**Heavy six-axis robot arm for car-body lines**

**Who and why**
- Body shops hang spot-welding guns and large grippers on one arm, in two- and three-shift work.
- They need a floor-mounted, six-axis industrial robot arm that serves the whole area round its foot.

**Load and movement**
- Payload 200 kg, with its centre up to 200 mm beyond the tool face and 200 mm off the tool axis.
- Reach 2,410 mm, from the first axis to the wrist centre.
- No dead sector: it turns to every direction round its foot, and a hard stop protects its cables.
- Speed at least 85°/s on the three main axes, 110°/s on the fourth and fifth, and 180°/s on the sixth.
- Range at least ±300° on the fourth and sixth axes and ±100° on the fifth.
- Repeatability ±0.5 mm.

**Size and mass**
- At most 1,250 kg, without any floor plate.
- Folded for transport, floor plate included and floor cables unplugged: at most 1,900 mm long and 2,400 mm high.

**Must fit**
- Tool face to ISO 9409-1-160-6-M10.
- Concrete floor with M24 anchors.
- Existing control cabinet: 600 V motor supply, 24 V for brakes and electronics, serial position data over RS-422, and one motor and one data cable with size 24 B connectors.

**Surroundings and service**
- Indoors, among weld spatter, dust and oil mist.
- Each axis can be set to its zero again after a motor change.
- Wrist motors can be changed without taking the arm apart.

**Volume and maker**
- 600 a year.
- The maker is a machine builder with a sand foundry and a machining shop. Its gear shop cuts straight teeth only.

**Design reasoning**

**What 200 kg does at full stretch**

The payload weighs 1,962 N. With the arm level, its centre lies 1,000 + 1,000 + 210 + 200 = 2,410 mm from the shoulder axis A2, which makes 4.7 kN m. The arm itself adds about 4.3 kN m, an estimate until the castings are weighed. A2 must therefore hold some 9 kN m.

At the elbow, A3, the payload makes 1,962 × 1.41 = 2.8 kN m. At the wrist its centre lies √(410² + 200²) = 456 mm from A5, which makes 0.9 kN m. A4 sees the same when the wrist is bent. A6 sees 1,962 × 0.2 = 0.39 kN m.

**A plain chain of links**

A2 stands 410 mm in front of A1 and 865 mm above the plate. Link arm and forearm are 1,000 mm each, with a 45 mm offset at the elbow.

A rod-driven elbow would leave the A3 motor at the shoulder. But from the folded pose to the straight arm the elbow turns 147°, and a crank keeps only cos 73.5° = 0.28 of its lever at both ends of that. So A3 gets its own motor and reducer at the joint, with 268° of travel.

The fold sets A2's rear limit. With the link upright and the forearm level, the wrist alone would stand 1.5 m in front of A1. Leaning the link 40° back brings the folded arm to about 1,670 mm long and 2,180 mm high on its plate.

**Holding the shoulder up**

A bought 27 N m servo on a 185:1 cycloidal reducer gives 27 × 185 × 0.84 = 4.2 kN m. That is less than half of what A2 needs unaided.

A coil spring as flat as required, 32 N/mm up to 32.6 kN, stores 17 kJ. At 0.2 kJ/kg that is about 85 kg of spring. A gas-loaded oil cylinder does it for some 36 kg. Its 70 mm bore and 36 mm rod leave 2,831 mm². At 115 bar they pull 32.6 kN on a 189 mm lever, or 6.1 kN m with the link level.

That leaves about 3 kN m for the drive. With the link upright the cylinder has almost no lever, but then A2 carries only the elbow's load, about 3.2 kN m. Leaning 40° back leaves about 3 kN m with the forearm pointing rearward, and 3.4 with it pointing forward.

The rear pin carries the pull 54 mm outside the column's face: 33,000 × 54 / 12,270 = 145 MPa at the face, in 50 mm of 42CrMo4. In the 45 mm locking neck inside the bore it is an estimated 170 MPa. The barrel's thinnest pressurised wall is 5.9 mm, at a thread relief. The proof pressure of 180 bar stresses it to 18 × 70 / 11.8 = 107 MPa, which S355 bears: in bar of this size it yields at 315.

**Wrist motors behind the elbow**

Three 16 kg motors at the wrist would load A3 with 48 × 9.81 × 1.0 = 470 N m. Behind the forearm, about 320 mm past A3, they take off 150 N m. A cast-iron counterweight round them takes off about 400 N m more, so A3 holds some 3.2 kN m of its 4.2.

The price is a long drive. The middle motor turns a 20 mm shaft, and the outer two turn tubes of 34 and 50 mm round it through toothed belts. The pulleys have their own bearings, so the tubes take none of the belts' pull. Unsupported over 937 mm, the inner shaft would whirl at about 46 Hz, and its motor turns at 50. Two bronze bushes 750 mm apart lift that to about 70 Hz.

In the wrist, mitre gears and one belt on each side lead to the A5 and A6 reducers. The reducers come last in each train, so 0.12 mm of backlash at a 30 mm pitch radius, 0.23° for each gear pair, of which A6 has two, shrinks by 141 or 89. The teeth are straight because the gear shop cuts no others.

Drive torque is 1,340 N m on A4, 1,290 on A5 and 810 on A6. The A4 reducer also takes the tilting load: 1,962 × 0.83 = 1.6 kN m plus the wrist's weight, against a rating of 2.8.

**More than a full circle on A1**

A fixed post and a striker, each 60 mm wide at a radius of 336 mm, would cost about 10° each way and stop A1 at ±170°. A loose lever that the striker tips from one buffer to the other lets A1 pass the full circle. With a 60 mm striker it would stop A1 at ±186°, or 372° apart, and the hoses' loop is laid out for 370°. The striker is therefore 100 mm wide and stops A1 at ±183°, just past the ±182° working limit.

A2 and A3 run squarely against polyurethane buffers 2° beyond their limits, and A5 has two small ones. A4 and A6 have no hard stop. No cable of the robot crosses the wrist, so only the tool's own hoses are at risk there.

**Cables that follow A1**

Two hoses, 42 and 36 mm, lie in a rolling loop inside the base drum with slack for 370°. The smaller feeds the A1 and A2 motors and the tool's signal line. The larger runs through the link arm to the other four motors. Every motor lead runs uncut from the base to its plug. A board in the upper connector box reads all six resolvers and reports over RS-422.

**Castings, plate and bar**

Column, link arm, forearm and wrist bodies are sand-cast in A356 and aged to T6. At 600 a year, patterns and cores pay for hollow shapes. They ask for 1.5° of draft and 3 to 4 mm of stock on machined faces. The link arm has 18 mm walls and the forearm 12 mm. The same link arm in iron would be 2.7 times as heavy, roughly 140 kg more, and would use up all that the mass limit leaves.

The base is ductile iron, because it stands still and takes every load. Brackets, lids and drum covers are laser-cut, and shafts, pins and pulleys are turned. Motors, reducers, bearings, seals, belts and the accumulator are bought.

**Building and servicing it**

The base goes on its floor plate with two pins and eight M24 bolts, followed by the stop lever, A1 reducer and column. The link arm is screwed on from the motor side, through twelve ways in the column that are then capped. Forearm and wrist are built on benches; the wrist slides onto the three shafts and takes twelve M8 screws. The counterweight follows, then the balancer, hung without oil pressure and charged last.

The counterweight is open to the rear, so the wrist motors draw straight out. The middle one brings its 971 mm shaft with it, so the wrist's oil is drained first. Each axis has a sprung pin and a notch for finding its zero.

**Check against the brief**

- Payload: met for holding on all axes, by estimated arm weights; full-speed work is to be tested. Motor peaks of 10.5 kN m exceed the working ratings of the main reducers (6.0) and of A3 (4.2), and A6's peak of 2.0 exceeds its 0.85. Current stays limited until the supplier confirms momentary ratings. The tilting rating of A1's reducer is also to be had from him: the payload alone loads it with 1,962 × 2.82 = 5.5 kN m.
- Reach: met, 410 + 1,000 + √(1,000² + 45²) = 2,411 mm for 2,410.
- No dead sector: met, ±182°.
- Hard stop: fitted at ±183°. The stops lie 2 × 183 = 366° apart. Of the 370° that the rolling loop is laid out for, that leaves the buffers 2° each way to give, or 12 mm at the striker; a run into them at full speed squeezes them further. The payload alone, 2.82 m out at 97°/s, brings 2.3 kJ, and stopping that in 12 mm takes 190 kN, too much for a 44 mm buffer. Buffers with a longer stroke must be fitted, the hoses' loops laid out for it, and the lever, its pin and the striker worked out for the blow. Neither hose is pulled taut there: at the farther stop the larger must reach 257° round at a radius of 324 mm, about 1.6 m with its climb, and has 3.0 m in the drum; the smaller needs 1.5 m of its 2.9. How the loops lie at the stops, and so the cables' safety there, is to be tested.
- Speed: met at 3,000 rpm, with 97°/s on A1 to A3, 127°/s on A4 and A5, and 202°/s on A6, where 85, 110 and 180 are asked.
- Wrist range: met, ±350°, ±120° and ±350° for ±300°, ±100° and ±300°.
- Repeatability: to be tested.
- Two- and three-shift work: not shown. The life of castings, reducers, bearings, belts and mitre gears must be worked out from the buyer's work cycle.
- Mass: met, 1,120 kg of 1,250; the floor plate adds 485 kg.
- Folded size: met, about 1,670 × 2,180 mm within 1,900 × 2,400.
- Tool face: met with the adapter plate for the tool's hoses taken off. With it on, the tool needs longer screws and a longer centring spigot, and the 24 mm locating pin would end flush and no longer guide it. A 35 mm pin therefore comes in the box: it stands 35 − 14 − 10 = 11 mm proud of the plate, and is pressed in with the tool flange unscrewed. The flange's screws have 0.5 mm of play at a radius of 38 mm, or 0.75°, so A6 is then set to its zero again.
- Floor and cabinet: met. The floor plate takes six M24 anchors, whose pull in the buyer's concrete is still to be worked out. Motors run on 600 V, brakes and board on 24 V, and both cables have size 24 B connectors.
- Spatter, dust and oil mist: to be tested. Gears, bearings and balancer rod are sealed or covered.
- Zero setting and motor change: met, by the six notches and the open counterweight.

Two more weak spots remain. The mitre gears run at π × 0.06 × 50 = 9.4 m/s, where handbooks advise about 5 for straight teeth. Spiral gears must be bought in, and noise and wear need a test. Some thick places may freeze with voids: the crown of the shoulder housing, the forearm's horn and rear plate, the link arm's outer wall, the side covers and the counterweight. The first castings are to be X-rayed there, once feeders and chills have been worked out.

design.py (build123d, millimetres) builds the pieces and their assembly, and ends with product, the parts list, where each made piece names the folder of its shop programs. Its other words: bodies: what moves as one, the first standing still; joins: how the copies of a body hold; joints: a tree, each at 0 in the pose drawn; stops: copies that meet at the end of a range; loops: pins that close a linkage; couples: gears, screws, belts and cables; followers: pushed along until they touch; springs: their two ends; cables: drawn only; order: each copy with the way it comes from, and how far; show: about six seconds of the product at work; stands: false if it is held, hung or bolted down; mounted: what a wall, door or bench holds; pushed: stays until it is moved on; yearly: how many are made in a year; spec: the ratings, loads, sizes and flows of such a product; drives: what moves each axis; tools: tool points with their payload. Part 1 of 5:

FILE: design.py
"""Six-axis heavy industrial robot arm: 200 kg payload, 2410 mm reach, folded for transport."""

import math
from bisect import bisect
from collections import defaultdict
from dataclasses import dataclass, field, replace
from functools import cache
from itertools import accumulate

from build123d import *


# ---------------------------------------------------------------- Sizes

# Axes
SHOULDER = (410, 865)  # x and z of A2
LINK_LENGTH = 1000
ELBOW_OFFSET = 45
FOREARM_LENGTH = 1000
FLANGE_DISTANCE = 210
LINK_LEAN, FOREARM_DIP, WRIST_BEND = -40, 17, 90
A1_LIMIT, A2_LIMITS, A3_LIMITS, A4_LIMIT, A5_LIMIT, A6_LIMIT = 182, (-40, 93), (-210, 58), 350, 120, 350
MAIN_RATIO, WRIST_RATIO, FLANGE_RATIO = 185, 141, 89

# Shop practice
STOCK, SMALL_STOCK = 4, 3  # on the machined faces of large and of small castings
DRAFT = 1.5
PLAY = 0.06  # off every spigot
GRIP = 0.01  # on a shaft under a bearing, k6
TIGHT = 0.02  # off a bore that holds a bearing, N7
SLIDE = 0.03  # on a bore that a bearing slides into, G7
LEAD_IN = 0.8
EDGE_BREAK = 0.5  # on cut edges that a hand meets
PITCH = {3: 0.5, 4: 0.7, 5: 0.8, 6: 1, 8: 1.25, 10: 1.5, 12: 1.75, 16: 2, 20: 2.5, 24: 3}
CLEAR = {3: 3.4, 4: 4.5, 5: 5.5, 6: 6.6, 8: 9, 10: 11, 12: 13.5, 16: 17.5, 20: 22, 24: 26}
CAP_HEAD = {3: (5.5, 2.5), 4: (7, 3), 5: (8.5, 4), 6: (10, 5), 8: (13, 6), 10: (16, 8), 12: (18, 10), 16: (24, 14), 20: (30, 17)}  # ISO 4762: head, key
KEY = {20: (6, 6, 3.5), 24: (8, 7, 4), 32: (10, 8, 5)}  # DIN 6885 by shaft: width, height, depth in the shaft
KEYWAY_PLAY = 0.08  # D10, the sliding fit of DIN 6885, in the hubs that screws clamp on the wrist motors
WASHERS = {8: (8.4, 16, 1.6), 10: (10.5, 20, 2), 12: (13, 24, 2.5), 16: (17, 30, 3), 20: (21, 37, 3), 24: (25, 44, 4)}  # ISO 7089: bore, outside, thickness
CIRCLIPS = {45: (42.5, 1.75, 4.7), 60: (57, 2, 5.2), 72: (75, 2.5, 6.4), 75: (78, 2.5, 6.6), 110: (112.3, 2.5, 4.5)}  # DIN 471, 472 and SB, by shaft or bore: groove, thickness, width
CLIP_PLAY = 0.15

# End stops and gauges
OVERRUN = 2  # from the limits of A2 and A3 to where their buffers touch
ARM_BUFFER_D, ARM_BUFFER_LONG, BLOCK_TOP, HORN_TOP = 50, 40, -116, -167
GAUGE_THREAD, GAUGE_REACH, GAUGE_LUG_T = 10, 28, 22  # the reach runs from the cartridge's seat to the face that has the notch
GAUGE_SEAT = BLOCK_TOP + GAUGE_REACH

# Base: z runs up from the top of the floor plate
FLOOR_PLATE_SIZE, FLOOR_PLATE_T, FLOOR_PLATE_EDGE, FLOOR_HOLES_AT = (1480, 1400), 30, 1, (640, 630)
FOOT_HALF, FOOT_FLAT, FOOT_CORNER, FOOT_T = 460, 137, 375, 40
PAD_FACE, PAD_HALF, PAD_TOP = 405, 160, 120
ANCHOR_OUT, ANCHOR_SIDE, SCALLOP_R = 432, 115, 42
FOOT_PIN_D, FOOT_PIN_HOLE, FOOT_SLOT_LONG = 20, 20.1, 23
DRUM_R, DRUM_T, DRUM_TOP = 370, 2, 474
A1_SEAT = 400
TOWER_BACK, TOWER_FACE, TOWER_HALF, TOWER_TOP, TOWER_WALL = 280, 400, 230, 474, 16
STOP_X, STOP_PIVOT, STOP_SWING, STOP_T, STOP_NECK, STOP_PIN_D, STOP_LUG_TOP = 360, (0, 200), 21, 25, (248, 22), 20, 430
BUFFER_D, BUFFER_LONG, STOP_LUG_HIGH = 44, 72, 70
BOX_LONG, BOX_WIDE, BOX_DEEP, BOX_FLOOR, BOX_LEVELS, LID_T = 400, 156, 70, 7, (386, 228), 3
BOX_PORTS, SIDE_PORT, SLEEVE_D, EARTH_AT = ((148, -26), (84, 12)), (0, 40), 26, (132, 40)  # for the conduit and the branch hose, and from box to box
BOARD_SIZE, BOARD_AT, BOARD_T, STANDOFF = (200, 100), (-46, 0), 1.6, 10
BOARD_INLET, BOARD_PROBE, BOARD_SOCKETS = (-78, 38), (80, 38), [(30 * k - 75, -38) for k in range(6)]
SOCKET_SIZE, SOCKET_SCREWS, SOCKET_WINDOW, SOCKET_HIGH, HOOD_SIZE, HOOD_HIGH = (140, 43), (130, 32), (108, 35), 27, (120, 43), 84  # connector size 24 B

# Column
TABLE_R, TABLE_UNDER, TABLE_RIM, TABLE_TOP, TABLE_PARTING = 440, 480, 516, 502, 496
HUB_R, A1_MOTOR_FACE, STRIKER_R, STRIKER_SIZE, STRIKER_WALL = 165, 484, 336, (56, 100), 16
A1_GAUGE, A2_GAUGE_R, A2_GAUGE_ANGLE = (330, TOWER_HALF - TOWER_WALL / 2), 290, 54
TUB_HALF, TUB_TOP, TUB_WALL, WELL_R = 185, 815, 18, 144
HOUSING_R, HOUSING_BACK, A2_SEAT, A2_MOTOR_FACE = 277, 128, -70, 80
ANCHOR, ANCHOR_R, ANCHOR_FACE, ANCHOR_LOCK = (-385, 785), 56, -226, 50  # the balancer's rear pivot
PANEL_AT, PANEL_SIZE, PANEL_FACE, PANEL_T = (-228, 632), (290, 144), -190, 8
RIM_RIBS = (122, -35)
LIFT_PAD, LIFT_PAD_AT, LIFT_PAD_TOP, LIFT_EYES = (290, 130), (15, 375), 536, (220, 720)
CONDUIT_D, BRANCH_D, BRANCH_AT, GROMMET_WALL = 42, 36, (88, -275), 5  # the hoses have bores of 36 and 30
MAIN_LEAD, WRIST_LEAD, SIGNAL_LEAD = 12, 10, 7
DUCT_ANGLE, DUCT_RADII, DUCT_TOP = -53, (312, 402), 594

# Link arm: x runs from A2 to A3, +z is its rear edge
LINK_INNER, LINK_PARTING, LINK_BEVEL, LINK_OUTER, LINK_WALL = -172, -215, -350, -420, 18
LINK_ROWS = [(-10, 198, 140), (250, 180, 116), (500, 159, 90), (750, 140, 64), (1000, 134, 50)]  # x, half depth, half width of the outer face
SHOULDER_HUB_R, SHOULDER_DISH_R, SHOULDER_FLOOR = 203, 145, -151
ELBOW_HUB_R, ELBOW_RIM, ELBOW_FLOOR = 143, -290, -262
SCOOP_START = 790
CRANK, CRANK_R, CRANK_FACE, CRANK_SLOT = (-15, 195), 56, -338, 50
HATCH_AT, HATCH_SIZE, HOLDER_AT, HOLDER_SIZE, HOLDER_T = (545, 0), 124, (335, 10), 104, 8

# Forearm: x runs along A4, from above A3
FOREARM_BACK, FOREARM_FRONT, FOREARM_WALL, BACK_WALL = -212, 460, 12, 16
FOREARM_ROWS = [(-216, -256, 256, 84, 8), (-160, -234, 234, 84, 6), (-80, -212, 216, 83, 5), (20, -194, 194, 82, 4.5), (150, -164, 166, 81, 4),
                (270, -130, 138, 79, 3.2), (350, -113, 115, 77, 2.6), (450, -101, 101, 76, 2.2)]  # x, bottom, top, half width, fullness
EAR_TOP, EAR_FRONT, EAR_HALF = 314, -162, 62
REAR_PLATE_HALF, REAR_PLATE_HIGH = 87, 510
A3_SEAT, A3_MOTOR_FACE = -88, 112
MOTOR_PITCH = 168
BULKHEAD, BULKHEAD_T, BELT_TAKE_UP = -125, 14, 3
CONDUIT_PORT, EYE_BOLT_AT, EYE_PAD = (240, 52), (-88, 227), 44
GUARD_AT, GUARD_FACE, GUARD_OUT, GUARD_WIDE, GUARD_T, GUARD_SLANT = (352, 30), -82, -437, 96, 8, 86
FAR_SIDE, CLAMP_AT, CLAMP_HIGH, CLAMP_BORE, BELT_WINDOW = 86, (-80, 146), 62, 27, (-156, 122)
SIDE_BOSS, SIDE_BOSS_TOP = (-135, 187), -80

# Counterweight, in the forearm's frame
WEIGHT_ROWS = [(-604, 196, 216, 30, 2), (-598, 160, 242, 110, 2.4), (-580, 96, 256, 200, 3), (-552, 10, 262, 278, 3.4), (-520, -66, 264, 328, 3.6), (-485, -88, 265, 346, 3.7),
               (-450, -92, 262, 350, 3.7), (-410, -92, 240, 348, 3.8), (-310, -80, 146, 333, 4.5), (-208, -62, 62, 312, 5)]  # x, right, left, half height, fullness
WEIGHT_ROOM = [(-572, 150, 190, 150, 3), (-545, 60, 202, 226, 3.4), (-500, -20, 207, 282, 3.6), (-450, -30, 202, 292, 3.7), (-410, -30, 172, 290, 3.8), (-320, -20, 100, 262, 4)]
WINDOW_HALF, WEIGHT_BOLT, WEIGHT_SEAT = 266, 286, -300
WEIGHT_EYE, WEIGHT_TOP = (-440, 135), 349  # over its centre of mass

# Wrist: the fork's and the swivel body's x run from the wrist centre
WRIST_R, WRIST_END, WRIST_SEAMS, A4_SEAT = 112, 660, (556, 606), 526
FORK_BACK, FORK_NECK_R, FORK_R, FORK_GAP, FORK_SIDE, FORK_TAIL, FORK_WAIST, CROTCH = -334, 95, 98, 92, 122, -320, 86, -138
COVER_DEEP, COVER_WALL, COVER_SEAT = 43, 5, 26
A5_SEAT, CARTRIDGE_D, CARTRIDGE_FLANGE, SHIM_T, SUPPORT_BEARING = 112, 70, 106, 0.5, -81
SWIVEL_R, SWIVEL_HALF, NECK_R, NOSE_R, NOSE_START, A6_SEAT = 92, 90, 86, 98, 132, 165
FLANGE_D, FLANGE_T, TOOL_CIRCLE, TOOL_BORE = 200, 14, 160, 100  # ISO 9409-1-160-6-M10
ADAPTER_T, ADAPTER_TAB = 10, 180

# Wrist drive
BELT_PITCH, BELT_WIDE, PULLEY_TEETH, PULLEY_D, PULLEY_WIDE, PULLEY_RIM = 8, 20, 28, 69.9, 22, 76  # HTD 8M
GROOVE_R, GROOVE_DEEP, GROOVE_FLARE, GROOVE_TIP = 2.63, 3.6, 7, 1  # ISO 13050 H8M
A5_BELT, A6_BELT = 720, 680  # pitch lengths
A5_APEX, A6_APEX = (-(length - PULLEY_TEETH * BELT_PITCH) / 2 for length in (A5_BELT, A6_BELT))
A5_TRACK, A4_TRACK, SIDE_TRACK = -189, -162, 129  # where each pulley's teeth begin
IDLER_D, IDLER_X, IDLER_THROW, IDLER_HIGH = 54.6, -120, 8, 29
MITRE_MODULE, MITRE_TEETH, MITRE_FACE, MITRE_BACK, MITRE_BACKLASH = 2.5, 24, 12, 50, 0.06
A4_SPLINE, A5_SPLINE, A6_SPLINE, PINION_TEETH = (1, 48), (1, 32), (1, 17), (1.5, 20)  # module, teeth
SPLINE_BACKLASH, SEAL_WIDE = 0.06, 7
BEARINGS = {"6005": (25, 47, 12), "6014": (70, 110, 20), "61808": (40, 52, 7), "61910": (50, 72, 12), "61912": (60, 85, 13), "3205": (25, 52, 20.6), "3208": (40, 80, 30.2),
            "BS2207": (35, 72, 28), "NNF5009": (45, 75, 40)}
SHAFT_SEALS = {20: 35, 30: 47, 40: 62, 70: 90}  # DIN 3760: shaft, bore

# Balancer: z runs from its rear pivot to the crank, x points up
BALANCER_Y = -280
EYE_R, EYE_WIDE, ROD_EYE_R, ROD_EYE_WIDE, ROD_EYE_NECK = 62, 70, 48, 40, 90
EYE_SOCKET_D, EYE_SOCKET_END, BREATHER_AT = 104, 104, 70
BARREL_D, BARREL_END, HEAD_D, HEAD_FLAT, HEAD_END, PORT = 95, 385, 118, 52, 454, 412
BORE, BARREL_START, BARREL_THREAD, EYE_THREAD = 70, 54, 76, 85
ROD_D, ROD_THREAD, ROD_REACH, PISTON_LONG, PISTON_NOSE = 36, 24, 547, 36, 12
VESSEL_D, VESSEL_LONG, VESSEL_UP, VESSEL_NECK = 160, 276, 142, 390

# ---------------------------------------------------------------- Places

WAYS = {"+X": Vector(1, 0, 0), "-X": Vector(-1, 0, 0), "+Y": Vector(0, 1, 0), "-Y": Vector(0, -1, 0), "+Z": Vector(0, 0, 1), "-Z": Vector(0, 0, -1)}
CENTRE = (0, 0)
CUT = Mode.SUBTRACT


def spot(axis, level, at=CENTRE):
    """The point at that level along the axis; at holds its other two coordinates, in the order x, y, z."""
    u, v = at[:2]
    return Vector({"X": (level, u, v), "Y": (u, level, v), "Z": (u, v, level)}[axis[-1]])


def place(side, level, at=CENTRE, turn=0):
    """A frame on a face, with its z pointing to that side."""
    return Location(Plane(spot(side, level, at), (0, 1, 0) if side[-1] == "X" else (1, 0, 0), WAYS[side])) * Rot(0, 0, turn)


def polar(radius, angle, centre=CENTRE):
    return centre[0] + radius * math.cos(math.radians(angle)), centre[1] + radius * math.sin(math.radians(angle))


def ring(radius, count, start=0, centre=CENTRE):
    return [polar(radius, start + 360 * k / count, centre) for k in range(count)]


def oblong(long, wide, centre=CENTRE, radius=0):
    return [(centre[0] + i * long / 2, centre[1] + j * wide / 2, radius) for i, j in ((1, 1), (-1, 1), (-1, -1), (1, -1))]


def shifted(points, by=CENTRE, angle=0):
    """Points turned about the origin, then moved."""
    c, s = polar(1, angle)
    return [(by[0] + p[0] * c - p[1] * s, by[1] + p[0] * s + p[1] * c, *p[2:]) for p in points]


def mirrored(half):
    """A whole outline from the half on one side of its first axis."""
    return [*half, *((p[0], -p[1], *p[2:]) for p in reversed(half) if p[1])]


ELBOW, LINK_END = (0, -ELBOW_OFFSET), (LINK_LENGTH, 0)
FLOOR, ON_PLATE = Location(), Pos(0, 0, FLOOR_PLATE_T)
LINK = Pos(spot("Y", 0, SHOULDER)) * Rot(0, LINK_LEAN - 90, 0)
ELBOW_BEND = FOREARM_DIP - LINK_LEAN  # from square
FOREARM = LINK * Pos(LINK_LENGTH, 0, 0) * Rot(0, 90 + ELBOW_BEND, 0) * Pos(0, 0, ELBOW_OFFSET)
SHAFTS = FOREARM * place("+X", 0)
FORK = FOREARM * Pos(FOREARM_LENGTH, 0, 0)
SWIVEL = FORK * Rot(0, WRIST_BEND, 0)
ANCHOR_POINT, CRANK_POINT = spot("Y", BALANCER_Y, ANCHOR), (LINK * Pos(spot("Y", BALANCER_Y, CRANK))).position
BALANCER_WAY, BALANCER_SPAN = (CRANK_POINT - ANCHOR_POINT).normalized(), (CRANK_POINT - ANCHOR_POINT).length
BALANCER = Location(Plane(ANCHOR_POINT, BALANCER_WAY.cross(WAYS["+Y"]), BALANCER_WAY))
ROD = BALANCER * Pos(0, 0, BALANCER_SPAN)

# ---------------------------------------------------------------- Sketches and plain features


def rounded(corners, inset=0):
    """For each corner (u, v, radius) of a polygon drawn in by inset: the corner itself, or the start, middle and end of its arc."""
    points = [Vector(c[0], c[1]) for c in corners]
    hand = math.copysign(1, sum(a.cross(b).Z for a, b in zip(points, points[1:] + points[:1])))
    runs = []
    for k, corner in enumerate(corners):
        come, go = (points[k] - points[k - 1]).normalized(), (points[(k + 1) % len(points)] - points[k]).normalized()
        bend = math.atan2(come.cross(go).Z, come.dot(go))
        tip = points[k] + Vector(-(come + go).Y, (come + go).X).normalized() * (hand * inset / math.cos(bend / 2))
        if len(corner) > 2 and corner[2]:
            radius = max(corner[2] - inset * hand * math.copysign(1, bend), min(corner[2], 3))
            reach = radius * math.tan(abs(bend) / 2)
            runs.append([tip - come * reach, tip + (go - come).normalized() * (radius / math.cos(bend / 2) - radius), tip + go * reach])
        else:
            runs.append([tip])
    return [[(p.X, p.Y) for p in run] for run in runs]


def face_of(runs, axis="Z", level=0):
    """The face inside points and three-point arcs, which straight lines join."""
    runs, edges = [[spot(axis, level, p) for p in run] for run in runs], []
    for run, following in zip(runs, runs[1:] + runs[:1]):
        if len(run) == 3:
            edges.append(Edge.make_three_point_arc(*run))
        if (following[0] - run[-1]).length > 1e-6:
            edges.append(Edge.make_line(run[-1], following[0]))
    return Face(Wire(edges))


def sketch(axis, level, corners, inset=0):
    return face_of(rounded(corners, inset), axis, level)


def prism(axis, corners, start, end, mode=Mode.ADD, inset=0):
    extrude(sketch(axis, start, corners, inset), end - start, WAYS["+" + axis], mode=mode)


def spin(profile, axis="Z", at=CENTRE, mode=Mode.ADD):
    """Revolves (radius, level, corner radius) about an axis through at."""
    frame = place("+" + axis, 0, at)
    revolve(frame * sketch("Y", 0, profile), Axis(frame), mode=mode)


def band(inner, outer, start, end, radius=0):
    """The profile of a ring between two radii."""
    return [(inner, start), (outer, start, radius), (outer, end, radius), (inner, end)]


def disc(d, start, end, axis="Z", at=CENTRE, mode=Mode.ADD, bore=0):
    spin(band(bore / 2, d / 2, start, end), axis, at, mode)


def taper(height):
    return abs(height) * math.tan(math.radians(DRAFT))


def boss(d, root, top, axis, at, edge=4):
    """A cast boss, d across at its top, with draft and a round edge."""
    spin([(0, root), (d / 2 + taper(top - root), root), (d / 2, top, edge), (0, top)], axis, at)


def blend(radius):
    """A cast fillet along the seam that the last feature made."""
    fillet(edges(Select.NEW), radius)


def drafted(axis, corners, widest, *ends, edge=0, inset=0):
    """A cast block: its outline at the level widest, drawn in toward one end or two, whose edges are rounded."""
    with BuildPart() as block:
        loft([sketch(axis, level, corners, inset + taper(level - widest)) for level in sorted((widest, *ends))], ruled=True)
        if edge:
            way = WAYS["+" + axis]
            fillet([e for e in block.edges() for end in ends if abs(e.center().dot(way) - end) < 0.01], edge)
    return block.part


def section(x, y0, y1, half, fullness):
    """A full oval across X, from y0 to y1 and half high each way; both halves lean in from z = 0 by the draft."""
    y, wide, lean, edges = (y0 + y1) / 2, (y1 - y0) / 2, min(taper(half), 0.3 * (y1 - y0)), []
    for high in (half, -half):
        turns = [k * math.pi / 400 for k in range(401)]
        rise = [abs(math.sin(t)) ** (2 / fullness) if 0 < k < 400 else 0 for k, t in enumerate(turns)]
        fine = [Vector(x, y + (wide - lean * r) * math.copysign(abs(math.cos(t)) ** (2 / fullness), math.cos(t)), high * r) for t, r in zip(turns, rise)]
        run = [0, *accumulate((b - a).length for a, b in zip(fine, fine[1:]))]
        spots = [(bisect(run, s := run[-1] * k / 16) - 1, s) for k in range(1, 16)]
        points = [fine[0], *(fine[i] + (fine[i + 1] - fine[i]) * ((s - run[i]) / (run[i + 1] - run[i])) for i, s in spots), fine[-1]]
        ways = [Vector(0, -lean, way * high).normalized() * (run[-1] / 16) for way in (1, -1)]
        edges.append(Edge.make_spline(points, ways, parameters=list(range(17)), scale=False))
    return Wire(edges)


def even(rows, count=24):
    """Rows at even steps, on curves that pass through the given ones and never overshoot them."""
    steps = [math.hypot(b[0] - a[0], max(abs(v - u) for u, v in zip(a[1:4], b[1:4]))) for a, b in zip(rows, rows[1:])]
    rates = [[(v - u) / h for u, v in zip(a, b)] for a, b, h in zip(rows, rows[1:], steps)]
    slopes = [rates[0], *([2 * p * q / (p + q) if p * q > 0 else 0 for p, q in zip(a, b)] for a, b in zip(rates, rates[1:])), rates[-1]]
    out = []
    for i in range(count):
        s, k = i * sum(steps) / (count - 1), 0
        while k < len(steps) - 1 and s > steps[k]:
            s, k = s - steps[k], k + 1
        t, h = s / steps[k], steps[k]
        out.append([(1 + 2 * t) * (1 - t) ** 2 * a + t * (1 - t) ** 2 * h * p + t * t * (3 - 2 * t) * b + t * t * (t - 1) * h * q
                    for a, b, p, q in zip(rows[k], rows[k + 1], slopes[k], slopes[k + 1])])
    return out


def flowing(rows, parting=Plane.XY):
    """A smooth solid along X through rows (x, from, to, half, fullness)."""
    return Solid.make_loft([parting * section(*row) for row in even(rows)])


# ---------------------------------------------------------------- Machined features


@dataclass
class Holes:
    """Holes that enter a face from one side. sink: diameter and height of a counterbore or spot face above the level."""
    name: str
    side: str
    level: float
    at: list
    d: float
    depth: float
    kind: str = "drill"  # or "tap" or "ream"
    through: bool = False
    sink: tuple = ()
    fine: float = 0  # pitch, if not coarse
    point: float = 140  # the drill's angle
    tilt: float = 0  # turned about Y
    swing: float = 0  # turned about Z

    @property
    def pitch(self):
        return self.fine or PITCH[self.d]

    @property
    def drill(self):
        """Diameter of the drill, and the depth that its lips reach."""
        if self.kind == "tap":
            return round(self.d - self.pitch, 1), self.depth + 3 * self.pitch
        return (self.d - 0.2, self.depth + 2) if self.kind == "ream" else (self.d, self.depth + self.through)

    def places(self):
        return [Rot(0, self.tilt, self.swing) * place(self.side, self.level, at) for at in self.at]

    def tools(self):
        drill, deep = self.drill
        top = [(0, self.sink[1]), (self.sink[0] / 2, self.sink[1]), (self.sink[0] / 2, 0), (self.d / 2, 0)] if self.sink else [(0, 0.5), (self.d / 2, 0.5)]
        step = [] if self.through or self.kind == "drill" else [(drill / 2, -self.depth), (drill / 2, -deep)]
        tip = -self.depth if self.through else -deep - drill / 2 / math.tan(math.radians(self.point / 2))
        hole = Solid.revolve(sketch("Y", 0, [*top, (self.d / 2, -self.depth), *step, (0, tip)]), 360, Axis.Z)
        return [at * hole for at in self.places()]

    def threads(self):
        return [thread(False, self.d, self.pitch, 0, -self.depth, at) for at in self.places() if self.kind == "tap"]


def tapped(name, side, level, at, size, depth, **more):
    return Holes(name, side, level, at, size, depth, "tap", **more)


def cleared(name, side, level, at, size, depth, **more):
    return Holes(name, side, level, at, CLEAR[size], depth, through=True, **more)


def notch(axis, side, level, at):
    """The cone that an axis's gauge finds at its reference angle."""
    return Holes(f"{axis} notch", side, level, [at], 6, 0.5, point=118)


def gauge_port(axis, side, level, at, wall, **more):
    return tapped(f"{axis} gauge", side, level, [at], GAUGE_THREAD, wall, through=True, fine=1, **more)


def oil_port(name, side, level, at, depth=10, **more):
    """For a flush screw plug."""
    return tapped(f"oil {name}", side, level, at, 10, depth, fine=1, **more)


def thread(male, d, pitch, start, end, frame=FLOOR):
    return {"male": male, "d": d, "pitch": pitch, "from": list((frame * Pos(0, 0, start)).position), "to": list((frame * Pos(0, 0, end)).position)}


@dataclass
class Seat:
    """A bore with a flat floor; cored is its size in the casting. One that fits is H7 and has a lead-in."""
    name: str
    side: str
    level: float
    at: list
    d: float
    depth: float
    cored: float = 0
    fits: bool = True
    lead_in: bool = True

    def tools(self):
        r = self.d / 2
        mouth = [(r + LEAD_IN, 0), (r, -LEAD_IN)] if self.fits and self.lead_in else [(r, 0)]
        bore = Solid.revolve(sketch("Y", 0, [(0, 0), *mouth, (r, -self.depth), (0, -self.depth)]), 360, Axis.Z)
        return [place(self.side, self.level, at) * bore for at in self.at]


@dataclass
class Facing:
    """A ring between two diameters, cut down to its level. spigot: the height of what stays standing inside it, with a lead-in."""
    name: str
    side: str
    level: float
    at: list
    inner: float
    outer: float
    spigot: float = 0
    high: float = STOCK

    def tools(self):
        r, high = self.inner / 2, self.spigot or self.high + 1
        wall = [(r - LEAD_IN, high), (r, high - LEAD_IN)] if self.spigot else [(r, high)]
        cut = Solid.revolve(sketch("Y", 0, [(r, 0), (self.outer / 2, 0), (self.outer / 2, high), *wall]), 360, Axis.Z)
        return [place(self.side, self.level, at) * cut for at in self.at]


@dataclass
class Flat:
    """All that stands above the level within an oblong is milled away."""
    name: str
    side: str
    level: float
    at: list
    size: tuple
    high: float = STOCK

    def tools(self):
        return [Solid.extrude(sketch(self.side, self.level, oblong(*self.size, at)), WAYS[self.side] * (self.high + 1)) for at in self.at]


@dataclass
class Groove:
    """For a circlip in a bore; it begins at the level, where the bearing ends."""
    name: str
    side: str
    level: float
    bore: int

    @property
    def size(self):
        d, t, _ = CIRCLIPS[self.bore]
        return d, t + CLIP_PLAY

    def frame(self):
        return place(self.side, self.level)

    def tools(self):
        return [self.frame() * Solid.make_cylinder(self.size[0] / 2, self.size[1])]


def clip_groove(size, seat, level):
    """The steps of a turned seat whose bearing ends at the level, and of the circlip's groove."""
    d, t, _ = CIRCLIPS[size]
    return (seat, level), (d, level + t + CLIP_PLAY)


def machine(*features):
    add([tool for feature in features for tool in feature.tools()], mode=CUT)


def rim_of(part, side, level):
    """The outer edge of the largest flat face at that level."""
    flats = part.faces().filter_by(GeomType.PLANE).filter_by(lambda face: abs((face.center() - spot(side, level)).dot(WAYS[side])) < 0.01)
    return flats.sort_by(SortBy.AREA)[-1].outer_wire()


def break_rim(part, side, level, size=EDGE_BREAK):
    chamfer(rim_of(part, side, level).edges(), size)


def by_name(*features):
    return {feature.name: feature for feature in features}


@dataclass
class Turned:
    """A round piece along Z. From start, outer and inner list each diameter with the z at which it ends, and its pitch if it is a thread."""
    start: float
    outer: list
    inner: list = field(default_factory=list)
    edge: float = 0.5
    point: float = 0  # a longer lead-in at the start

    def spans(self, inside=False):
        steps = self.inner if inside else self.outer
        return [(s[0], z, s[1], s[2] if len(s) > 2 else 0) for s, z in zip(steps, [self.start, *(s[1] for s in steps)])]

    def is_groove(self, k, inside=False):
        sizes = [-s[0] if inside else s[0] for s in self.spans(inside)]
        return 0 < k < len(sizes) - 1 and sizes[k] < min(sizes[k - 1], sizes[k + 1])

    def side(self, inside=False):
        """Points (radius, z) of one side, with a lead-in on every corner that stands proud, but for the edges of grooves."""
        spans, way, points = self.spans(inside), -1 if inside else 1, []
        for k, (d, start, end, pitch) in enumerate(spans):
            for z, other, along in ((start, k - 1, 1), (end, k + 1, -1)):
                lead = 0.75 * pitch if pitch and not inside else max(self.edge, self.point * (other < 0))
                proud = not 0 <= other < len(spans) or (way * (d - spans[other][0]) > 2 * lead and not self.is_groove(other, inside))
                points += [(d / 2 - way * lead, z), (d / 2, z + along * lead)][::along] if proud and d else [(d / 2, z)]
        return points

    @property
    def end(self):
        return self.outer[-1][1]

    def profile(self):
        return self.side() + (self.side(True)[::-1] or [(0, self.end), (0, self.start)])

    def threads(self):
        return [thread(not inside, d, pitch, a, b) for inside in (False, True) for d, a, b, pitch in self.spans(inside) if pitch]


@dataclass
class Strip:
    """Bent sheet, along +X from the origin with its underside on z = 0: runs are flat lengths, or bends (angle upward, inside radius)."""
    t: float
    wide: float
    runs: list

    def stations(self):
        """Where each run begins and the last ends: the underside's (x, z), and the heading."""
        at, heading = CENTRE, 0
        yield at, heading
        for run in self.runs:
            at, heading = self.bent(at, heading, *run) if isinstance(run, tuple) else (polar(run, heading, at), heading)
            yield at, heading

    def bent(self, at, heading, angle, radius):
        arm = radius + self.t if angle > 0 else -radius
        return polar(-arm, heading + angle + 90, polar(arm, heading + 90, at)), heading + angle

    def edge_view(self):
        stations, under = list(self.stations()), []
        for run, first, last in zip(self.runs, stations, stations[1:]):
            under += [[first, self.bent(*first, run[0] / 2, run[1]), last]] if isinstance(run, tuple) else [[first], [last]]
        upper = [[polar(self.t, heading + 90, at) for at, heading in reversed(run)] for run in reversed(under)]
        return face_of([[at for at, _ in run] for run in under] + upper, "Y", -self.wide / 2)

    def ends(self):
        """The middle of each end, and the heading from there into the strip."""
        first, *_, last = self.stations()
        return [(polar(self.t / 2, heading + 90, at), heading + turn) for (at, heading), turn in ((first, 0), (last, 180))]

    def break_edges(self, part):
        break_rim(part, "+Y", self.wide / 2)
        break_rim(part, "-Y", -self.wide / 2)
        for middle, heading in self.ends():
            for corner in ring(self.t / 2, 2, heading + 90, middle):
                prism("Y", ring(EDGE_BREAK, 4, heading, corner), -self.wide / 2, self.wide / 2, CUT)


def gap_angle(module, teeth, radius, backlash=0):
    """Half the angle of the gap between two 20 degree involute teeth, at a radius."""
    pitch_r, pressure = module * teeth / 2, math.radians(20)
    roll = math.acos(min(pitch_r * math.cos(pressure) / radius, 1))
    return math.degrees((math.pi * module / 2 + backlash) / (2 * pitch_r) - math.tan(pressure) + pressure + math.tan(roll) - roll)


def toothed(module, teeth, hub=False):
    """The outline of an involute spline with a gap on +X: the shaft's, or that of the hole in its hub."""
    pitch_r, runs = module * teeth / 2, []
    radii = [pitch_r + module * k for k in ((-0.8, 0.2, 1.2) if hub else (-0.95, 0.1, 1.1))]
    for k in range(teeth):
        flanks = [[polar(r, 360 * k / teeth + way * gap_angle(module, teeth, r, -SPLINE_BACKLASH * hub)) for r in radii] for way in (-1, 1)]
        root = [] if hub else [[polar(pitch_r - 1.25 * module, (360 * k + way * 25) / teeth)] for way in (-1, 1)]
        runs += [flanks[0][::-1], *root, flanks[1]]
    return runs


def cut_teeth(spline, start, end):
    blank = Face(Wire.make_circle(spline[0] * (spline[1] / 2 + 2), Plane.XY.offset(start)))
    extrude(blank - face_of(toothed(*spline), "Z", start), end - start, WAYS["+Z"], mode=CUT)


def broach_teeth(spline, start, end):
    extrude(face_of(toothed(*spline, hub=True), "Z", start), end - start, WAYS["+Z"], mode=CUT)


def tip_d(spline):
    return spline[0] * (spline[1] + 2)


def relief_d(spline):
    return spline[0] * (spline[1] - 3)


def hub_d(spline):
    return round(spline[0] * (spline[1] - 1.6) + 0.1, 1)


def keyway(shaft):
    """Width of the keyway in a hub, and how far it reaches from the axis."""
    wide, high, sunk = KEY[shaft]
    return wide + (KEYWAY_PLAY if shaft == WRIST_MOTOR.shaft else 0), shaft / 2 + high - sunk + 0.3


def broach_keyway(shaft, start, end):
    wide, reach = keyway(shaft)
    prism("Z", oblong(reach, wide, (reach / 2, 0)), start, end, CUT)


# ---------------------------------------------------------------- Bought drives


@dataclass
class Motor:
    """An AC servo: z = 0 is its flange face, the shaft points to +z; the sockets stand on +x, and angled ones point along the shaft."""
    name: str
    label: str
    kg: float
    square: float
    flange: float
    spigot: float
    circle: float
    screw: int
    long: float
    shaft: int
    shoulder: float
    angled: bool = False
    slot: float = 0  # how far each way along y its flange can slide on the screws

    @property
    def tip(self):
        return self.shoulder + 58

    def bolts(self, centre=CENTRE):
        return ring(self.circle / 2, 4, 45, centre)

    def holes(self):
        return cleared("flange", "-Z", -self.flange, self.bolts(), self.screw, self.flange)

    def centre_hole(self):
        return tapped("shaft end", "+Z", self.tip, [CENTRE], 12 if self.shaft > 30 else 8, 24)

    def sockets(self):
        out = self.square / 2 + 16
        return [place("+Z", 50 - self.long, (out, -y)) if self.angled else place("+X", out, (y, 24 - self.long)) for y in (-22, 22)]


MAIN_MOTOR = Motor("Main motor", "AC servo motor 27 N m 3000 rpm 600 V 18 A with 24 V brake, resolver and thermistor", 30, 190, 16, 180, 215, 12, 264, 32, 6)
WRIST_MOTOR = Motor("Wrist motor", "AC servo motor 12 N m 3000 rpm 600 V 8 A with 24 V brake, resolver, thermistor and slotted flange", 16, 150, 12, 130, 165, 10, 216, 24, 4, True, BELT_TAKE_UP)
MOTOR_SHARES = {"case": 0.25, "stator": 0.42, "rotor": 0.22, "brake": 0.1, "resolver": 0.01}


def make_motor_case(m):
    side, room = m.square - 6, m.square - 34
    with BuildPart() as case:
        prism("Z", oblong(side, side, radius=30), 44 - m.long, -m.flange)
        for angle in range(45, 360, 90):
            prism("Z", shifted(oblong(60, 70, (m.circle / 2 + 17, 0), 14), angle=angle), -m.long, 0, CUT)
        prism("Z", oblong(m.square, m.square, radius=14), -m.flange, 0)
        prism("Z", [(*p, 12) for p in ring((side - 8) / 2 / math.cos(math.pi / 8), 8, 22.5)], 6 - m.long, 44 - m.long)
        spin([(0, -14 - m.long), (20, -14 - m.long, 4), (20, -m.long), (room / 2, -m.long, 4), (room / 2, 6 - m.long), (0, 6 - m.long)])
        disc(m.spigot - PLAY, 0, 3.5)
        for socket in m.sockets():
            x, y, z = socket.position
            disc(18 if m.angled else 23, side / 2 - 12, x, "X", (y, 24 - m.long))
            if m.angled:
                disc(23, 12 - m.long, z, at=(x, y))
        disc(room, 8 - m.long, -m.flange - 6, mode=CUT)
        disc(m.shaft + 8.1, -m.flange - 6, 4, mode=CUT)
        if m.slot:
            with BuildSketch(), Locations(*m.bolts()):
                SlotCenterToCenter(2 * m.slot, CLEAR[m.screw], rotation=90)
            extrude(amount=-m.flange, mode=CUT)
        else:
            machine(m.holes())
    return case.part


def make_motor_stator(m):
    outer, inner, back, front = (m.square - 34) / 2, m.square / 4 + 0.5, 76 - m.long, -m.flange - 8
    with BuildPart() as stator:
        spin(band(inner, outer, back + 16, front - 16))
        spin(band(inner + 3, outer - 5, back, front, 6))
    return stator.part


def make_motor_rotor(m):
    wide, high, sunk = KEY[m.shaft]
    with BuildPart() as rotor:
        spin(Turned(12 - m.long, [(m.shaft, 92 - m.long), (m.square / 2, -m.flange - 24), (m.shaft + 8, m.shoulder), (m.shaft - 0.02, m.tip)]).profile())
        prism("X", oblong(wide - 0.04, 45, (0, m.shoulder + 28), wide / 2 - 0.1), m.shaft / 2 - sunk, m.shaft / 2 - sunk + high)
        machine(m.centre_hole())
    return rotor.part


def make_motor_brake(m):
    with BuildPart() as brake:
        disc(m.square - 34, 38 - m.long, 72 - m.long, bore=m.shaft + 0.1)
        disc(m.square, 58 - m.long, 64 - m.long, mode=CUT, bore=m.square - 54)
    return brake.part


def make_motor_resolver(m):
    with BuildPart() as resolver:  # size 21
        disc(53, 14 - m.long, 38 - m.long, bore=m.shaft + 0.6)
    return resolver.part


@dataclass
class Reducer:
    """A sealed cycloidal unit: z = 0 is the face that its case is bolted to, the output points to +z. Rings are (diameter, from, to)."""
    name: str
    label: str
    kg: tuple  # case, output
    finish: str
    flange: tuple
    pilot: tuple
    body: tuple
    output: tuple
    spigot: tuple
    bearings: tuple  # the section's size, then where each begins
    shaft: Turned
    case_holes: Holes
    output_holes: Holes
    more_holes: tuple = ()  # in the case
    more_output_holes: tuple = ()

    @property
    def face(self):
        return self.output[2]

    def bearing(self, start=0):
        return band((self.output[0] - self.bearings[0]) / 2, (self.output[0] + self.bearings[0]) / 2, start, start + self.bearings[0])

    def sun_gear(self, play=0):
        return band(self.shaft.outer[-1][0] / 2 - 1, self.shaft.outer[-1][0] / 2 + 6 + play, self.shaft.end - 16 - play, self.shaft.end - 4 + play)

    def seal(self):
        start = self.bearings[-1] + self.bearings[0] + 1
        return band(self.output[0] / 2 - 0.7, self.output[0] / 2 + 5, start, start + 6)


LOW_DRAIN = oil_port("drain", "-X", -211, [(0, -100)])
LINK_SCREWS = cleared("link arm", "-Z", -93, ring(116, 12, 15), 16, 129, sink=(25, 18))
MAIN_GEAR = Reducer("Main reducer", "cycloidal reducer 185:1, 6000 N m, 510 across, with angular-contact main bearings, oil filled", (34, 40), "black paint",
                    (510, 0, 30), (430, -22, 0), (422, -110, -22), (336, -110, 36), (180, 8), (26, -106, -5), Turned(-110, [(70, 0)], [(56, -70), (hub_d(PINION_TEETH), 0)]),
                    cleared("case", "+Z", 30, ring(235, 24, 7.5), 12, 30), tapped("output", "+Z", 36, ring(116, 12), 16, 30),
                    (oil_port("fill and drain", "+Z", 30, ring(214, 2, 90)), LOW_DRAIN), (LINK_SCREWS,))
ELBOW_GEAR = Reducer("A3 reducer", "cycloidal reducer 185:1, 4200 N m, 340 across, with angular-contact main bearings, oil filled", (14, 20), "#f07820 paint",
                     (340, 0, 18), (250, -12, 0), (280, 18, 79), (228, -12, 82), (140, 6), (16, 4, 54), Turned(-24, [(56, 60)], [(hub_d(PINION_TEETH), 60)]),
                     cleared("case", "+Z", 18, ring(156, 24, 7.5), 10, 18), tapped("output", "+Z", 82, ring(96, 16), 12, 22),
                     (oil_port("fill", "+Y", 140, [(0, 44)]), oil_port("drain", "-Y", -140, [(0, 44)])))
WRIST_OUTPUT_BOLTS = mirrored([polar(51, angle) for angle in range(42, 180, 25)])
COVER_NOSE_SCREWS = mirrored([polar(80, 60)])
A4_GAUGE, A4_OIL, A5_GAUGE, A6_GAUGE = WRIST_END - 11, A4_SEAT + 22, 70, 21  # each along its axis
WRIST_RATING = "cycloidal reducer 141:1, 1960 N m in work, 3920 N m momentary, tilting moment 2800 N m"
A4_GEAR = Reducer("A4 reducer", f"hollow-shaft {WRIST_RATING}, with paired angular-contact bearings, oil filled", (4.2, 12), "blackened steel",
                  (188, -10, 0), (160, 0, 32), (158, 32, 112), (140, -10, 140), (80, 5.6), (12, 2, 92), Turned(-10, [(SHAFT_SEALS[40] - 0.1, 130)], [(hub_d(A4_SPLINE), 36), (38, 130)]),
                  cleared("case", "-Z", -10, ring(87, 16, 11.25), 8, 10), cleared("output", "-Z", 4, WRIST_OUTPUT_BOLTS, 12, 136, sink=(19, 15)),
                  tuple(Holes("way for oil", side, way * 80, [(0, A4_OIL - A4_SEAT)], 8, 11, through=True) for side, way in (("+Y", 1), ("-Y", -1))),
                  (notch("A4", "+Y", 70, (0, A4_GAUGE - A4_SEAT)),))
A5_GEAR = Reducer("A5 reducer", f"{WRIST_RATING}, with crossed-roller bearing, oil filled", (2.4, 6.6), "blackened steel",
                  (186, -10, 0), (160, 0, 22), (158, 22, 58), (140, -10, 60), (80, 5), (12, 24), Turned(-37, [(19.98, -8), (40, 50)]),
                  cleared("case", "-Z", -4, ring(86.5, 24, 7.5), 6, 4, sink=(11, 7)), cleared("output", "-Z", 0, WRIST_OUTPUT_BOLTS, 12, 60, sink=(19, 11)),
                  (tapped("cover", "-Z", -10, COVER_NOSE_SCREWS, 6, 10, through=True), notch("A5", "+Y", 79, (0, A5_SEAT - A5_GAUGE))),
                  (oil_port("fill and drain", "-Z", -10, mirrored([polar(56, 14)])),))
A6_GAUGE_PORT = gauge_port("A6", "+Y", NOSE_R - 7, (0, A6_GAUGE), 28, sink=(20, 8))
A6_GEAR = Reducer("A6 reducer", "cycloidal reducer 89:1, 850 N m, with crossed-roller bearing, oil filled", (6, 4.5), "#f07820 paint",
                  (2 * NOSE_R, 0, 29), (156, -45, 0), (79, -84.6, -45), (128, -36, 17), (40, 5), (14, -5), Turned(-118, [(tip_d(A5_SPLINE), -74), (40, -12)]),
                  cleared("case", "+Z", 22, ring(88, 16, 11.25), 6, 22, sink=(11, 8)), tapped("output", "+Z", 17, ring(38, 10), 10, 19),
                  (A6_GAUGE_PORT, oil_port("fill", "+X", NOSE_R, [(0, 14)]), oil_port("drain", "-Y", -NOSE_R, [(0, 14)])))
A5_SHAFT_END = tapped("shaft end", "-Z", A5_GEAR.shaft.start, [CENTRE], 8, 18)


def make_reducer_case(g):
    with BuildPart() as case:
        disc(*g.flange)
        disc(g.pilot[0] - PLAY, *g.pilot[1:])
        disc(*g.body)
        disc(g.output[0] + 1, g.output[1] - 0.5, 200, mode=CUT)
        disc(g.shaft.outer[-1][0] + 1, -200, 0, mode=CUT)
        for room in (g.seal(), *(g.bearing(z) for z in g.bearings[1:])):
            spin(room, mode=CUT)
        machine(g.case_holes, *g.more_holes)
    return case.part


def make_reducer_output(g):
    with BuildPart() as output:
        spin(Turned(g.output[1], [(g.output[0], g.face), (g.spigot[0] - PLAY, g.face + g.spigot[1])]).profile())
        disc(g.shaft.outer[-1][0] + 0.1, g.output[1], 200 if g.shaft.inner else g.shaft.end + 0.5, mode=CUT)
        for room in (g.sun_gear(0.1), *(g.bearing(z) for z in g.bearings[1:])):
            spin(room, mode=CUT)
        machine(g.output_holes, *g.more_output_holes)
    return output.part


def make_reducer_input(g):
    with BuildPart() as shaft:
        spin(g.shaft.profile())
        spin(g.sun_gear())
        if g is A4_GEAR:
            broach_teeth(A4_SPLINE, g.shaft.start, g.shaft.inner[0][1])
        elif g is A5_GEAR:
            prism("X", oblong(5.96, 20, (0, -22), 2.9), 6.5, 12.5)
            machine(A5_SHAFT_END)
        elif g is A6_GEAR:
            cut_teeth(A5_SPLINE, g.shaft.start, g.shaft.outer[0][1])
        else:
            broach_teeth(PINION_TEETH, g.shaft.start, g.shaft.end)
    return shaft.part


# ---------------------------------------------------------------- Bought standard parts


def make_round(profile):
    """Any bought part that is only a revolved profile."""
    with BuildPart() as part:
        spin(profile)
    return part.part


def hexagon(flats):
    return ring(flats / math.sqrt(3), 6)


def shank(d, long):
    return [(0, -long), (0.42 * d, -long), (d / 2, 0.08 * d - long), (d / 2, 0)]


def make_screw(d, long):
    head, key = CAP_HEAD[d]
    with BuildPart() as screw:
        spin([*shank(d, long), (head / 2, 0), (head / 2, 0.9 * d), (head / 2 - 0.1 * d, d), (0, d)])
        prism("Z", hexagon(key), 0.45 * d, d, CUT)
    return screw.part


def make_button_screw(d, long):
    with BuildPart() as screw:
        spin([*shank(d, long), (0.875 * d, 0), (0.875 * d, 0.12 * d), (0.42 * d, 0.55 * d), (0, 0.55 * d)])
        prism("Z", hexagon(d / 2 + 1), 0.15 * d, d, CUT)
    return screw.part


def make_hexagon_part(d, long, flats, high, nose=()):
    """A bolt, plug or coupling: thread below z = 0, hexagon above, and a round nose (diameter, top."""
    with BuildPart() as part:
        spin([*shank(d, long), (0, 0)])
        prism("Z", hexagon(flats), 0, high)
        if nose:
            disc(nose[0], high, nose[1], bore=nose[2])
    return part.part


def make_bearing_ring(number, outer):
    bore, d, wide = BEARINGS[number]
    split = (bore + 0.32 * (d - bore)) / 2
    gap, crest = 0.02 * outer, split + 0.14 * (d - bore)  # the row of balls is one ridge
    race = [(split + gap, 0), (split + gap, 0.3 * wide), (crest + gap, 0.4 * wide), (crest + gap, 0.6 * wide), (split + gap, 0.7 * wide), (split + gap, wide)]
    return make_round([*race, (d / 2, wide, 0.6), (d / 2, 0, 0.6)] if outer else [*race, (bore / 2, wide), (bore / 2, 0)])


def make_lock_nut():
    with BuildPart() as nut:
        prism("Z", hexagon(16), 0, 8.4)
        disc(15, 8.4, 11.4)
        disc(10, 0, 11.4, mode=CUT)
    return nut.part


def make_washer(size):
    bore, d, t = WASHERS[size]
    return make_round(band(bore / 2, d / 2, 0, t))


def make_circlip(size):
    d, t, wide = CIRCLIPS[size]
    free = d / 2 + math.copysign(wide, size - d)
    with BuildPart() as clip:
        spin(band(*sorted((d / 2, free)), 0, t))
        prism("Z", oblong(d, 0.2 * size, (d / 2, 0)), 0, t, CUT)
        for at in mirrored([polar((size / 2 + free) / 2, 18)]):
            disc(2, 0, t, at=at, mode=CUT)
    return clip.part


def make_o_ring(bore, cord):
    with BuildPart() as o_ring:
        Torus((bore + cord) / 2, cord / 2)
    return o_ring.part


def make_shaft_seal(d):
    """Its lip and its open side lie toward z = 0, where the oil is; the lip is drawn free."""
    lip, rim = d / 2, SHAFT_SEALS[d] / 2 + 0.04
    return make_round([(rim, 0), (rim, SEAL_WIDE), (lip + 0.5, SEAL_WIDE), (lip - 0.5, 2), (lip + 0.5, 1), (lip + 2, 1), (lip + 2, 5), (rim - 1.5, 5), (rim - 1.5, 0)])


def make_u_cup(bore, outside, wide):
    """A hydraulic seal with its heel on z = 0; both lips are drawn free."""
    inner, outer = bore / 2, outside / 2
    return make_round([(inner + 0.1, 0), (outer - 0.1, 0), (outer + 0.4, wide - 1), (outer - 1, wide), ((inner + outer) / 2, wide / 2), (inner + 1, wide), (inner - 0.4, wide - 1)])


def make_oil_plug():
    with BuildPart() as plug:
        spin([*shank(10, 8), (0, 0)])
        prism("Z", hexagon(5), -4, 0, CUT)
    return plug.part


def make_lock_ring():
    with BuildPart() as lock:
        spin(Turned(0, [(110, 16)], [(EYE_THREAD, 16)], edge=1).profile())
        for at in ring(55, 4):
            prism("Z", oblong(8, 8, at), 0, 16, CUT)
    return lock.part


def make_e_clip():
    with BuildPart() as clip:
        disc(7, 0, 0.6, bore=3.2)
        prism("Z", oblong(4, 2.7, (2, 0)), 0, 0.6, CUT)
    return clip.part


def make_eye_bolt():
    with BuildPart() as bolt:
        spin([*shank(16, 27), (17.5, 0), (17.5, 5), (12, 12), (0, 12)])
        with Locations(place("+Y", 0, (0, 31))):
            Torus(24.5, 7)
    return bolt.part


def make_key():
    with BuildPart() as key:
        prism("Z", oblong(5.98, 19.9, radius=2.98), 0, 6)
    return key.part


def make_belt(span):
    with BuildPart() as belt:  # its teeth are left off
        with BuildSketch(), Locations((span / 2, 0)):
            SlotCenterToCenter(span, PULLEY_D + 4.4)
            SlotCenterToCenter(span, PULLEY_D, mode=CUT)
        extrude(amount=BELT_WIDE)
    return belt.part


IDLER_RACE = [(15, 7), (15, 14), (17, 15), (17, 21), (15, 22), (15, IDLER_HIGH - 0.5)]
IDLER_HOLE = cleared("screw", "+Z", IDLER_HIGH, [(IDLER_THROW, 0)], 8, IDLER_HIGH)


def make_idler_hub():
    with BuildPart() as hub:  # turned about its screw, it lifts the belt's upper run by up to twice the throw
        spin([(0, 0), (19, 0), (19, 6), (15, 6), *IDLER_RACE[1:-1], (15, IDLER_HIGH), (0, IDLER_HIGH)])
        machine(IDLER_HOLE)
    return hub.part


def make_idler_wheel():
    return make_round([*((r + 0.02, z) for r, z in IDLER_RACE), (IDLER_D / 2, IDLER_RACE[-1][1]), (IDLER_D / 2, IDLER_RACE[0][1])])  # its teeth are left off


SOCKET_HOLES = cleared("flange", "+Z", 4, oblong(*SOCKET_SCREWS), 4, 4)


def make_socket():
    with BuildPart() as socket:  # without its locking levers
        prism("Z", oblong(*SOCKET_SIZE, radius=4), 0, 4)
        prism("Z", oblong(*HOOD_SIZE, radius=6), 4, SOCKET_HIGH, inset=1)
        prism("Z", oblong(*SOCKET_WINDOW, radius=3), SOCKET_HIGH - 12, SOCKET_HIGH, CUT)
        machine(SOCKET_HOLES)
    return socket.part


def make_hood():
    with BuildPart() as hood:
        prism("Z", oblong(*SOCKET_WINDOW, radius=3), -10, 0)
        add(drafted("Z", oblong(*HOOD_SIZE, radius=8), 0, 62, edge=2))
        disc(35, 62, HOOD_HIGH)
    return hood.part


def make_earth_lug():
    with BuildPart() as lug:
        disc(16, 0, 2, bore=8.4)
        prism("Z", oblong(8, 5, (10, 0)), 0, 2)
        disc(7, 10, 22, "X", (0, 4))
    return lug.part


HOLDER_FOOT = cleared("foot", "+Z", 9, [(-32, 0), (32, 0)], 6, 9)


def make_holder(bore):
    with BuildPart() as holder:
        prism("Z", oblong(84, 50, radius=10), 0, HOLDER_FOOT.level)
        disc(44, HOLDER_FOOT.level, CLAMP_HIGH - bore / 2 - 3)
        spin(band(bore / 2, bore / 2 + 11, -20, 20, 4), "X", (0, CLAMP_HIGH))
        prism("X", oblong(26, 20, (bore / 2 + 19, CLAMP_HIGH), 4), -12, 12)
        machine(HOLDER_FOOT)
    return holder.part


BELLOWS_CUFFS = (80, ROD_D + 6)


def make_band_clamp(d):
    return make_round(band(d / 2 - 0.4, d / 2 + 0.2, -10, 0))  # its ear is left off


def make_bellows():
    long, folds = BALANCER_SPAN - ROD_EYE_NECK - HEAD_END, 7
    pitch = (long - 26) / folds
    crests = [(50 if k % 2 else 40, 6 + k * pitch / 2) for k in range(2 * folds + 1)]
    inside = [(r - 3, z) for r, z in crests[:-1]] + [(38, long - 22), (ROD_D / 2, long - 14), (ROD_D / 2, long)]
    return make_round([(40, -10), *crests, (ROD_D / 2 + 3, long - 12), (ROD_D / 2 + 3, long), *inside[::-1], (36, -1), (36, -10)])


ELBOW_RISE = VESSEL_UP - HEAD_FLAT
ELBOW_PORTS = [tapped("vessel", "-Y", VESSEL_NECK - PORT, [(0, ELBOW_RISE)], 22, 16, fine=1.5), tapped("valve", "+X", 22, [(0, 18)], 14, 13, fine=1.5)]

def make_oil_elbow():
    with BuildPart() as elbow:
        spin([*shank(22, 14), (0, 0)])
        prism("Z", oblong(44, 38, radius=8), 0, 36)
        disc(30, 36, ELBOW_RISE)
        prism("Z", oblong(40, 2 * (PORT - VESSEL_NECK), radius=6), ELBOW_RISE - 34, ELBOW_RISE + 18)
        disc(14, -14, ELBOW_RISE + 6, mode=CUT)
        machine(*ELBOW_PORTS)
    return elbow.part


VESSEL_TAIL = VESSEL_LONG + 26
VESSEL = [(6, -14), (11, -14), (11, 0), (20, 0), (20, 16), (VESSEL_D / 2, 16, 58), (VESSEL_D / 2, 16 + VESSEL_LONG, 64), (12, 16 + VESSEL_LONG),
          (12, VESSEL_TAIL), (5, VESSEL_TAIL), (5, VESSEL_TAIL + 20), (0, VESSEL_TAIL + 20),
          (0, 9 + VESSEL_LONG), (VESSEL_D / 2 - 7, 9 + VESSEL_LONG, 57), (VESSEL_D / 2 - 7, 23, 51), (6, 23)]
PRESSURE_GAUGE = [*shank(14, 11), (10, 0), (10, 6), (31.5, 6, 3), (31.5, 30), (28, 30), (28, 28), (0, 28)]
BUFFER = [*shank(16, 24), (BUFFER_D / 2, 0), (BUFFER_D / 2, BUFFER_LONG, 6), (0, BUFFER_LONG)]
ARM_BUFFER = [*shank(12, 22), (ARM_BUFFER_D / 2, 0), (ARM_BUFFER_D / 2, ARM_BUFFER_LONG, 6), (0, ARM_BUFFER_LONG)]
DRAIN_LONG = 50
DRAIN_TUBE = Turned(-8, [(10, 0, 1), (14, DRAIN_LONG)], [(6, DRAIN_LONG - 12), (10, DRAIN_LONG, 1)])
WRIST_BUFFER = [*shank(8, 12), (12.5, 0), (12.5, 10, 2), (0, 10)]
MOTOR_PLUG = [(0, 0), (11.5, 0), (11.5, -10), (14, -10), (14, 10), (12, 12), (12, 36), (8, 44), (0, 44)]
GAUGE_CAP = [(0, 0), (4.75, 0), (4.75, -8), (7, -8), (7, 2, 1), (0, 2)]


def grommet(hose):
    seat = hose / 2 + GROMMET_WALL + 0.6
    return [(hose / 2, 4), (seat + 4, 4, 2), (seat + 4, 0), (seat, 0), (seat, -18), (seat - 2, -22), (hose / 2, -22)]


BLIND_GROMMET = [(0, 4), *grommet(CONDUIT_D)[1:], (CONDUIT_D / 2, 1), (0, 1)]


def end_cap(d):
    """A steel cup in a rubber coat that is 0.4 oversize when free; drawn as it sits."""
    return [(0, 0), (d / 2 + GRIP, 0, 1), (d / 2 + GRIP, -10), (d / 2 - 3, -10), (d / 2 - 3, -2), (0, -2)]


# ---------------------------------------------------------------- Base

QUARTERS = (0, 90, 180, 270)
FOOT = [p for a in QUARTERS for p in shifted([(FOOT_HALF, -FOOT_FLAT, 60), (FOOT_HALF, FOOT_FLAT, 60), (FOOT_CORNER, FOOT_CORNER, 420)], angle=a)]
PAD = mirrored([(PAD_FACE, PAD_HALF, 30), (338, 244, 10), (290, 208, 10), (358, 108, 250)])
DRUM_MIDDLE, DRUM_SCREW_SPREAD, DRUM_SCREW_X, DRUM_SEAM_ANGLE = (PAD_TOP + DRUM_TOP) / 2, 115, 316, 2.4
DRUM_LEVELS = (DRUM_MIDDLE - DRUM_SCREW_SPREAD, DRUM_MIDDLE + DRUM_SCREW_SPREAD)
STOP_LUG, STOP_LUG_AT = shifted([STOP_NECK], angle=STOP_SWING)[0][1] + BUFFER_LONG, (STOP_X, STOP_LUG_TOP - STOP_LUG_HIGH / 2)
CONDUIT_HOLE, BRANCH_HOLE, SLEEVE_HOLE = (d + 2 * GROMMET_WALL for d in (CONDUIT_D, BRANCH_D, SLEEVE_D))
BOX_SCREWS, LID_SCREWS = oblong(BOX_LONG - 170, BOX_WIDE - 38), oblong(BOX_LONG - 24, BOX_WIDE - 24)
BOARD_SCREWS = mirrored([(k * (BOARD_SIZE[0] / 2 - 5), BOARD_SIZE[1] / 2 - 5) for k in (-1, 0, 1)])
# The near pin locates the foot in a reamed hole; the far one only keeps it from turning, in a slot along the line between them.
FAR_PIN, NEAR_PIN = mirrored([(0, ANCHOR_OUT)])
FOOT_SLOT = oblong(FOOT_PIN_HOLE, FOOT_SLOT_LONG, FAR_PIN, FOOT_PIN_HOLE / 2)
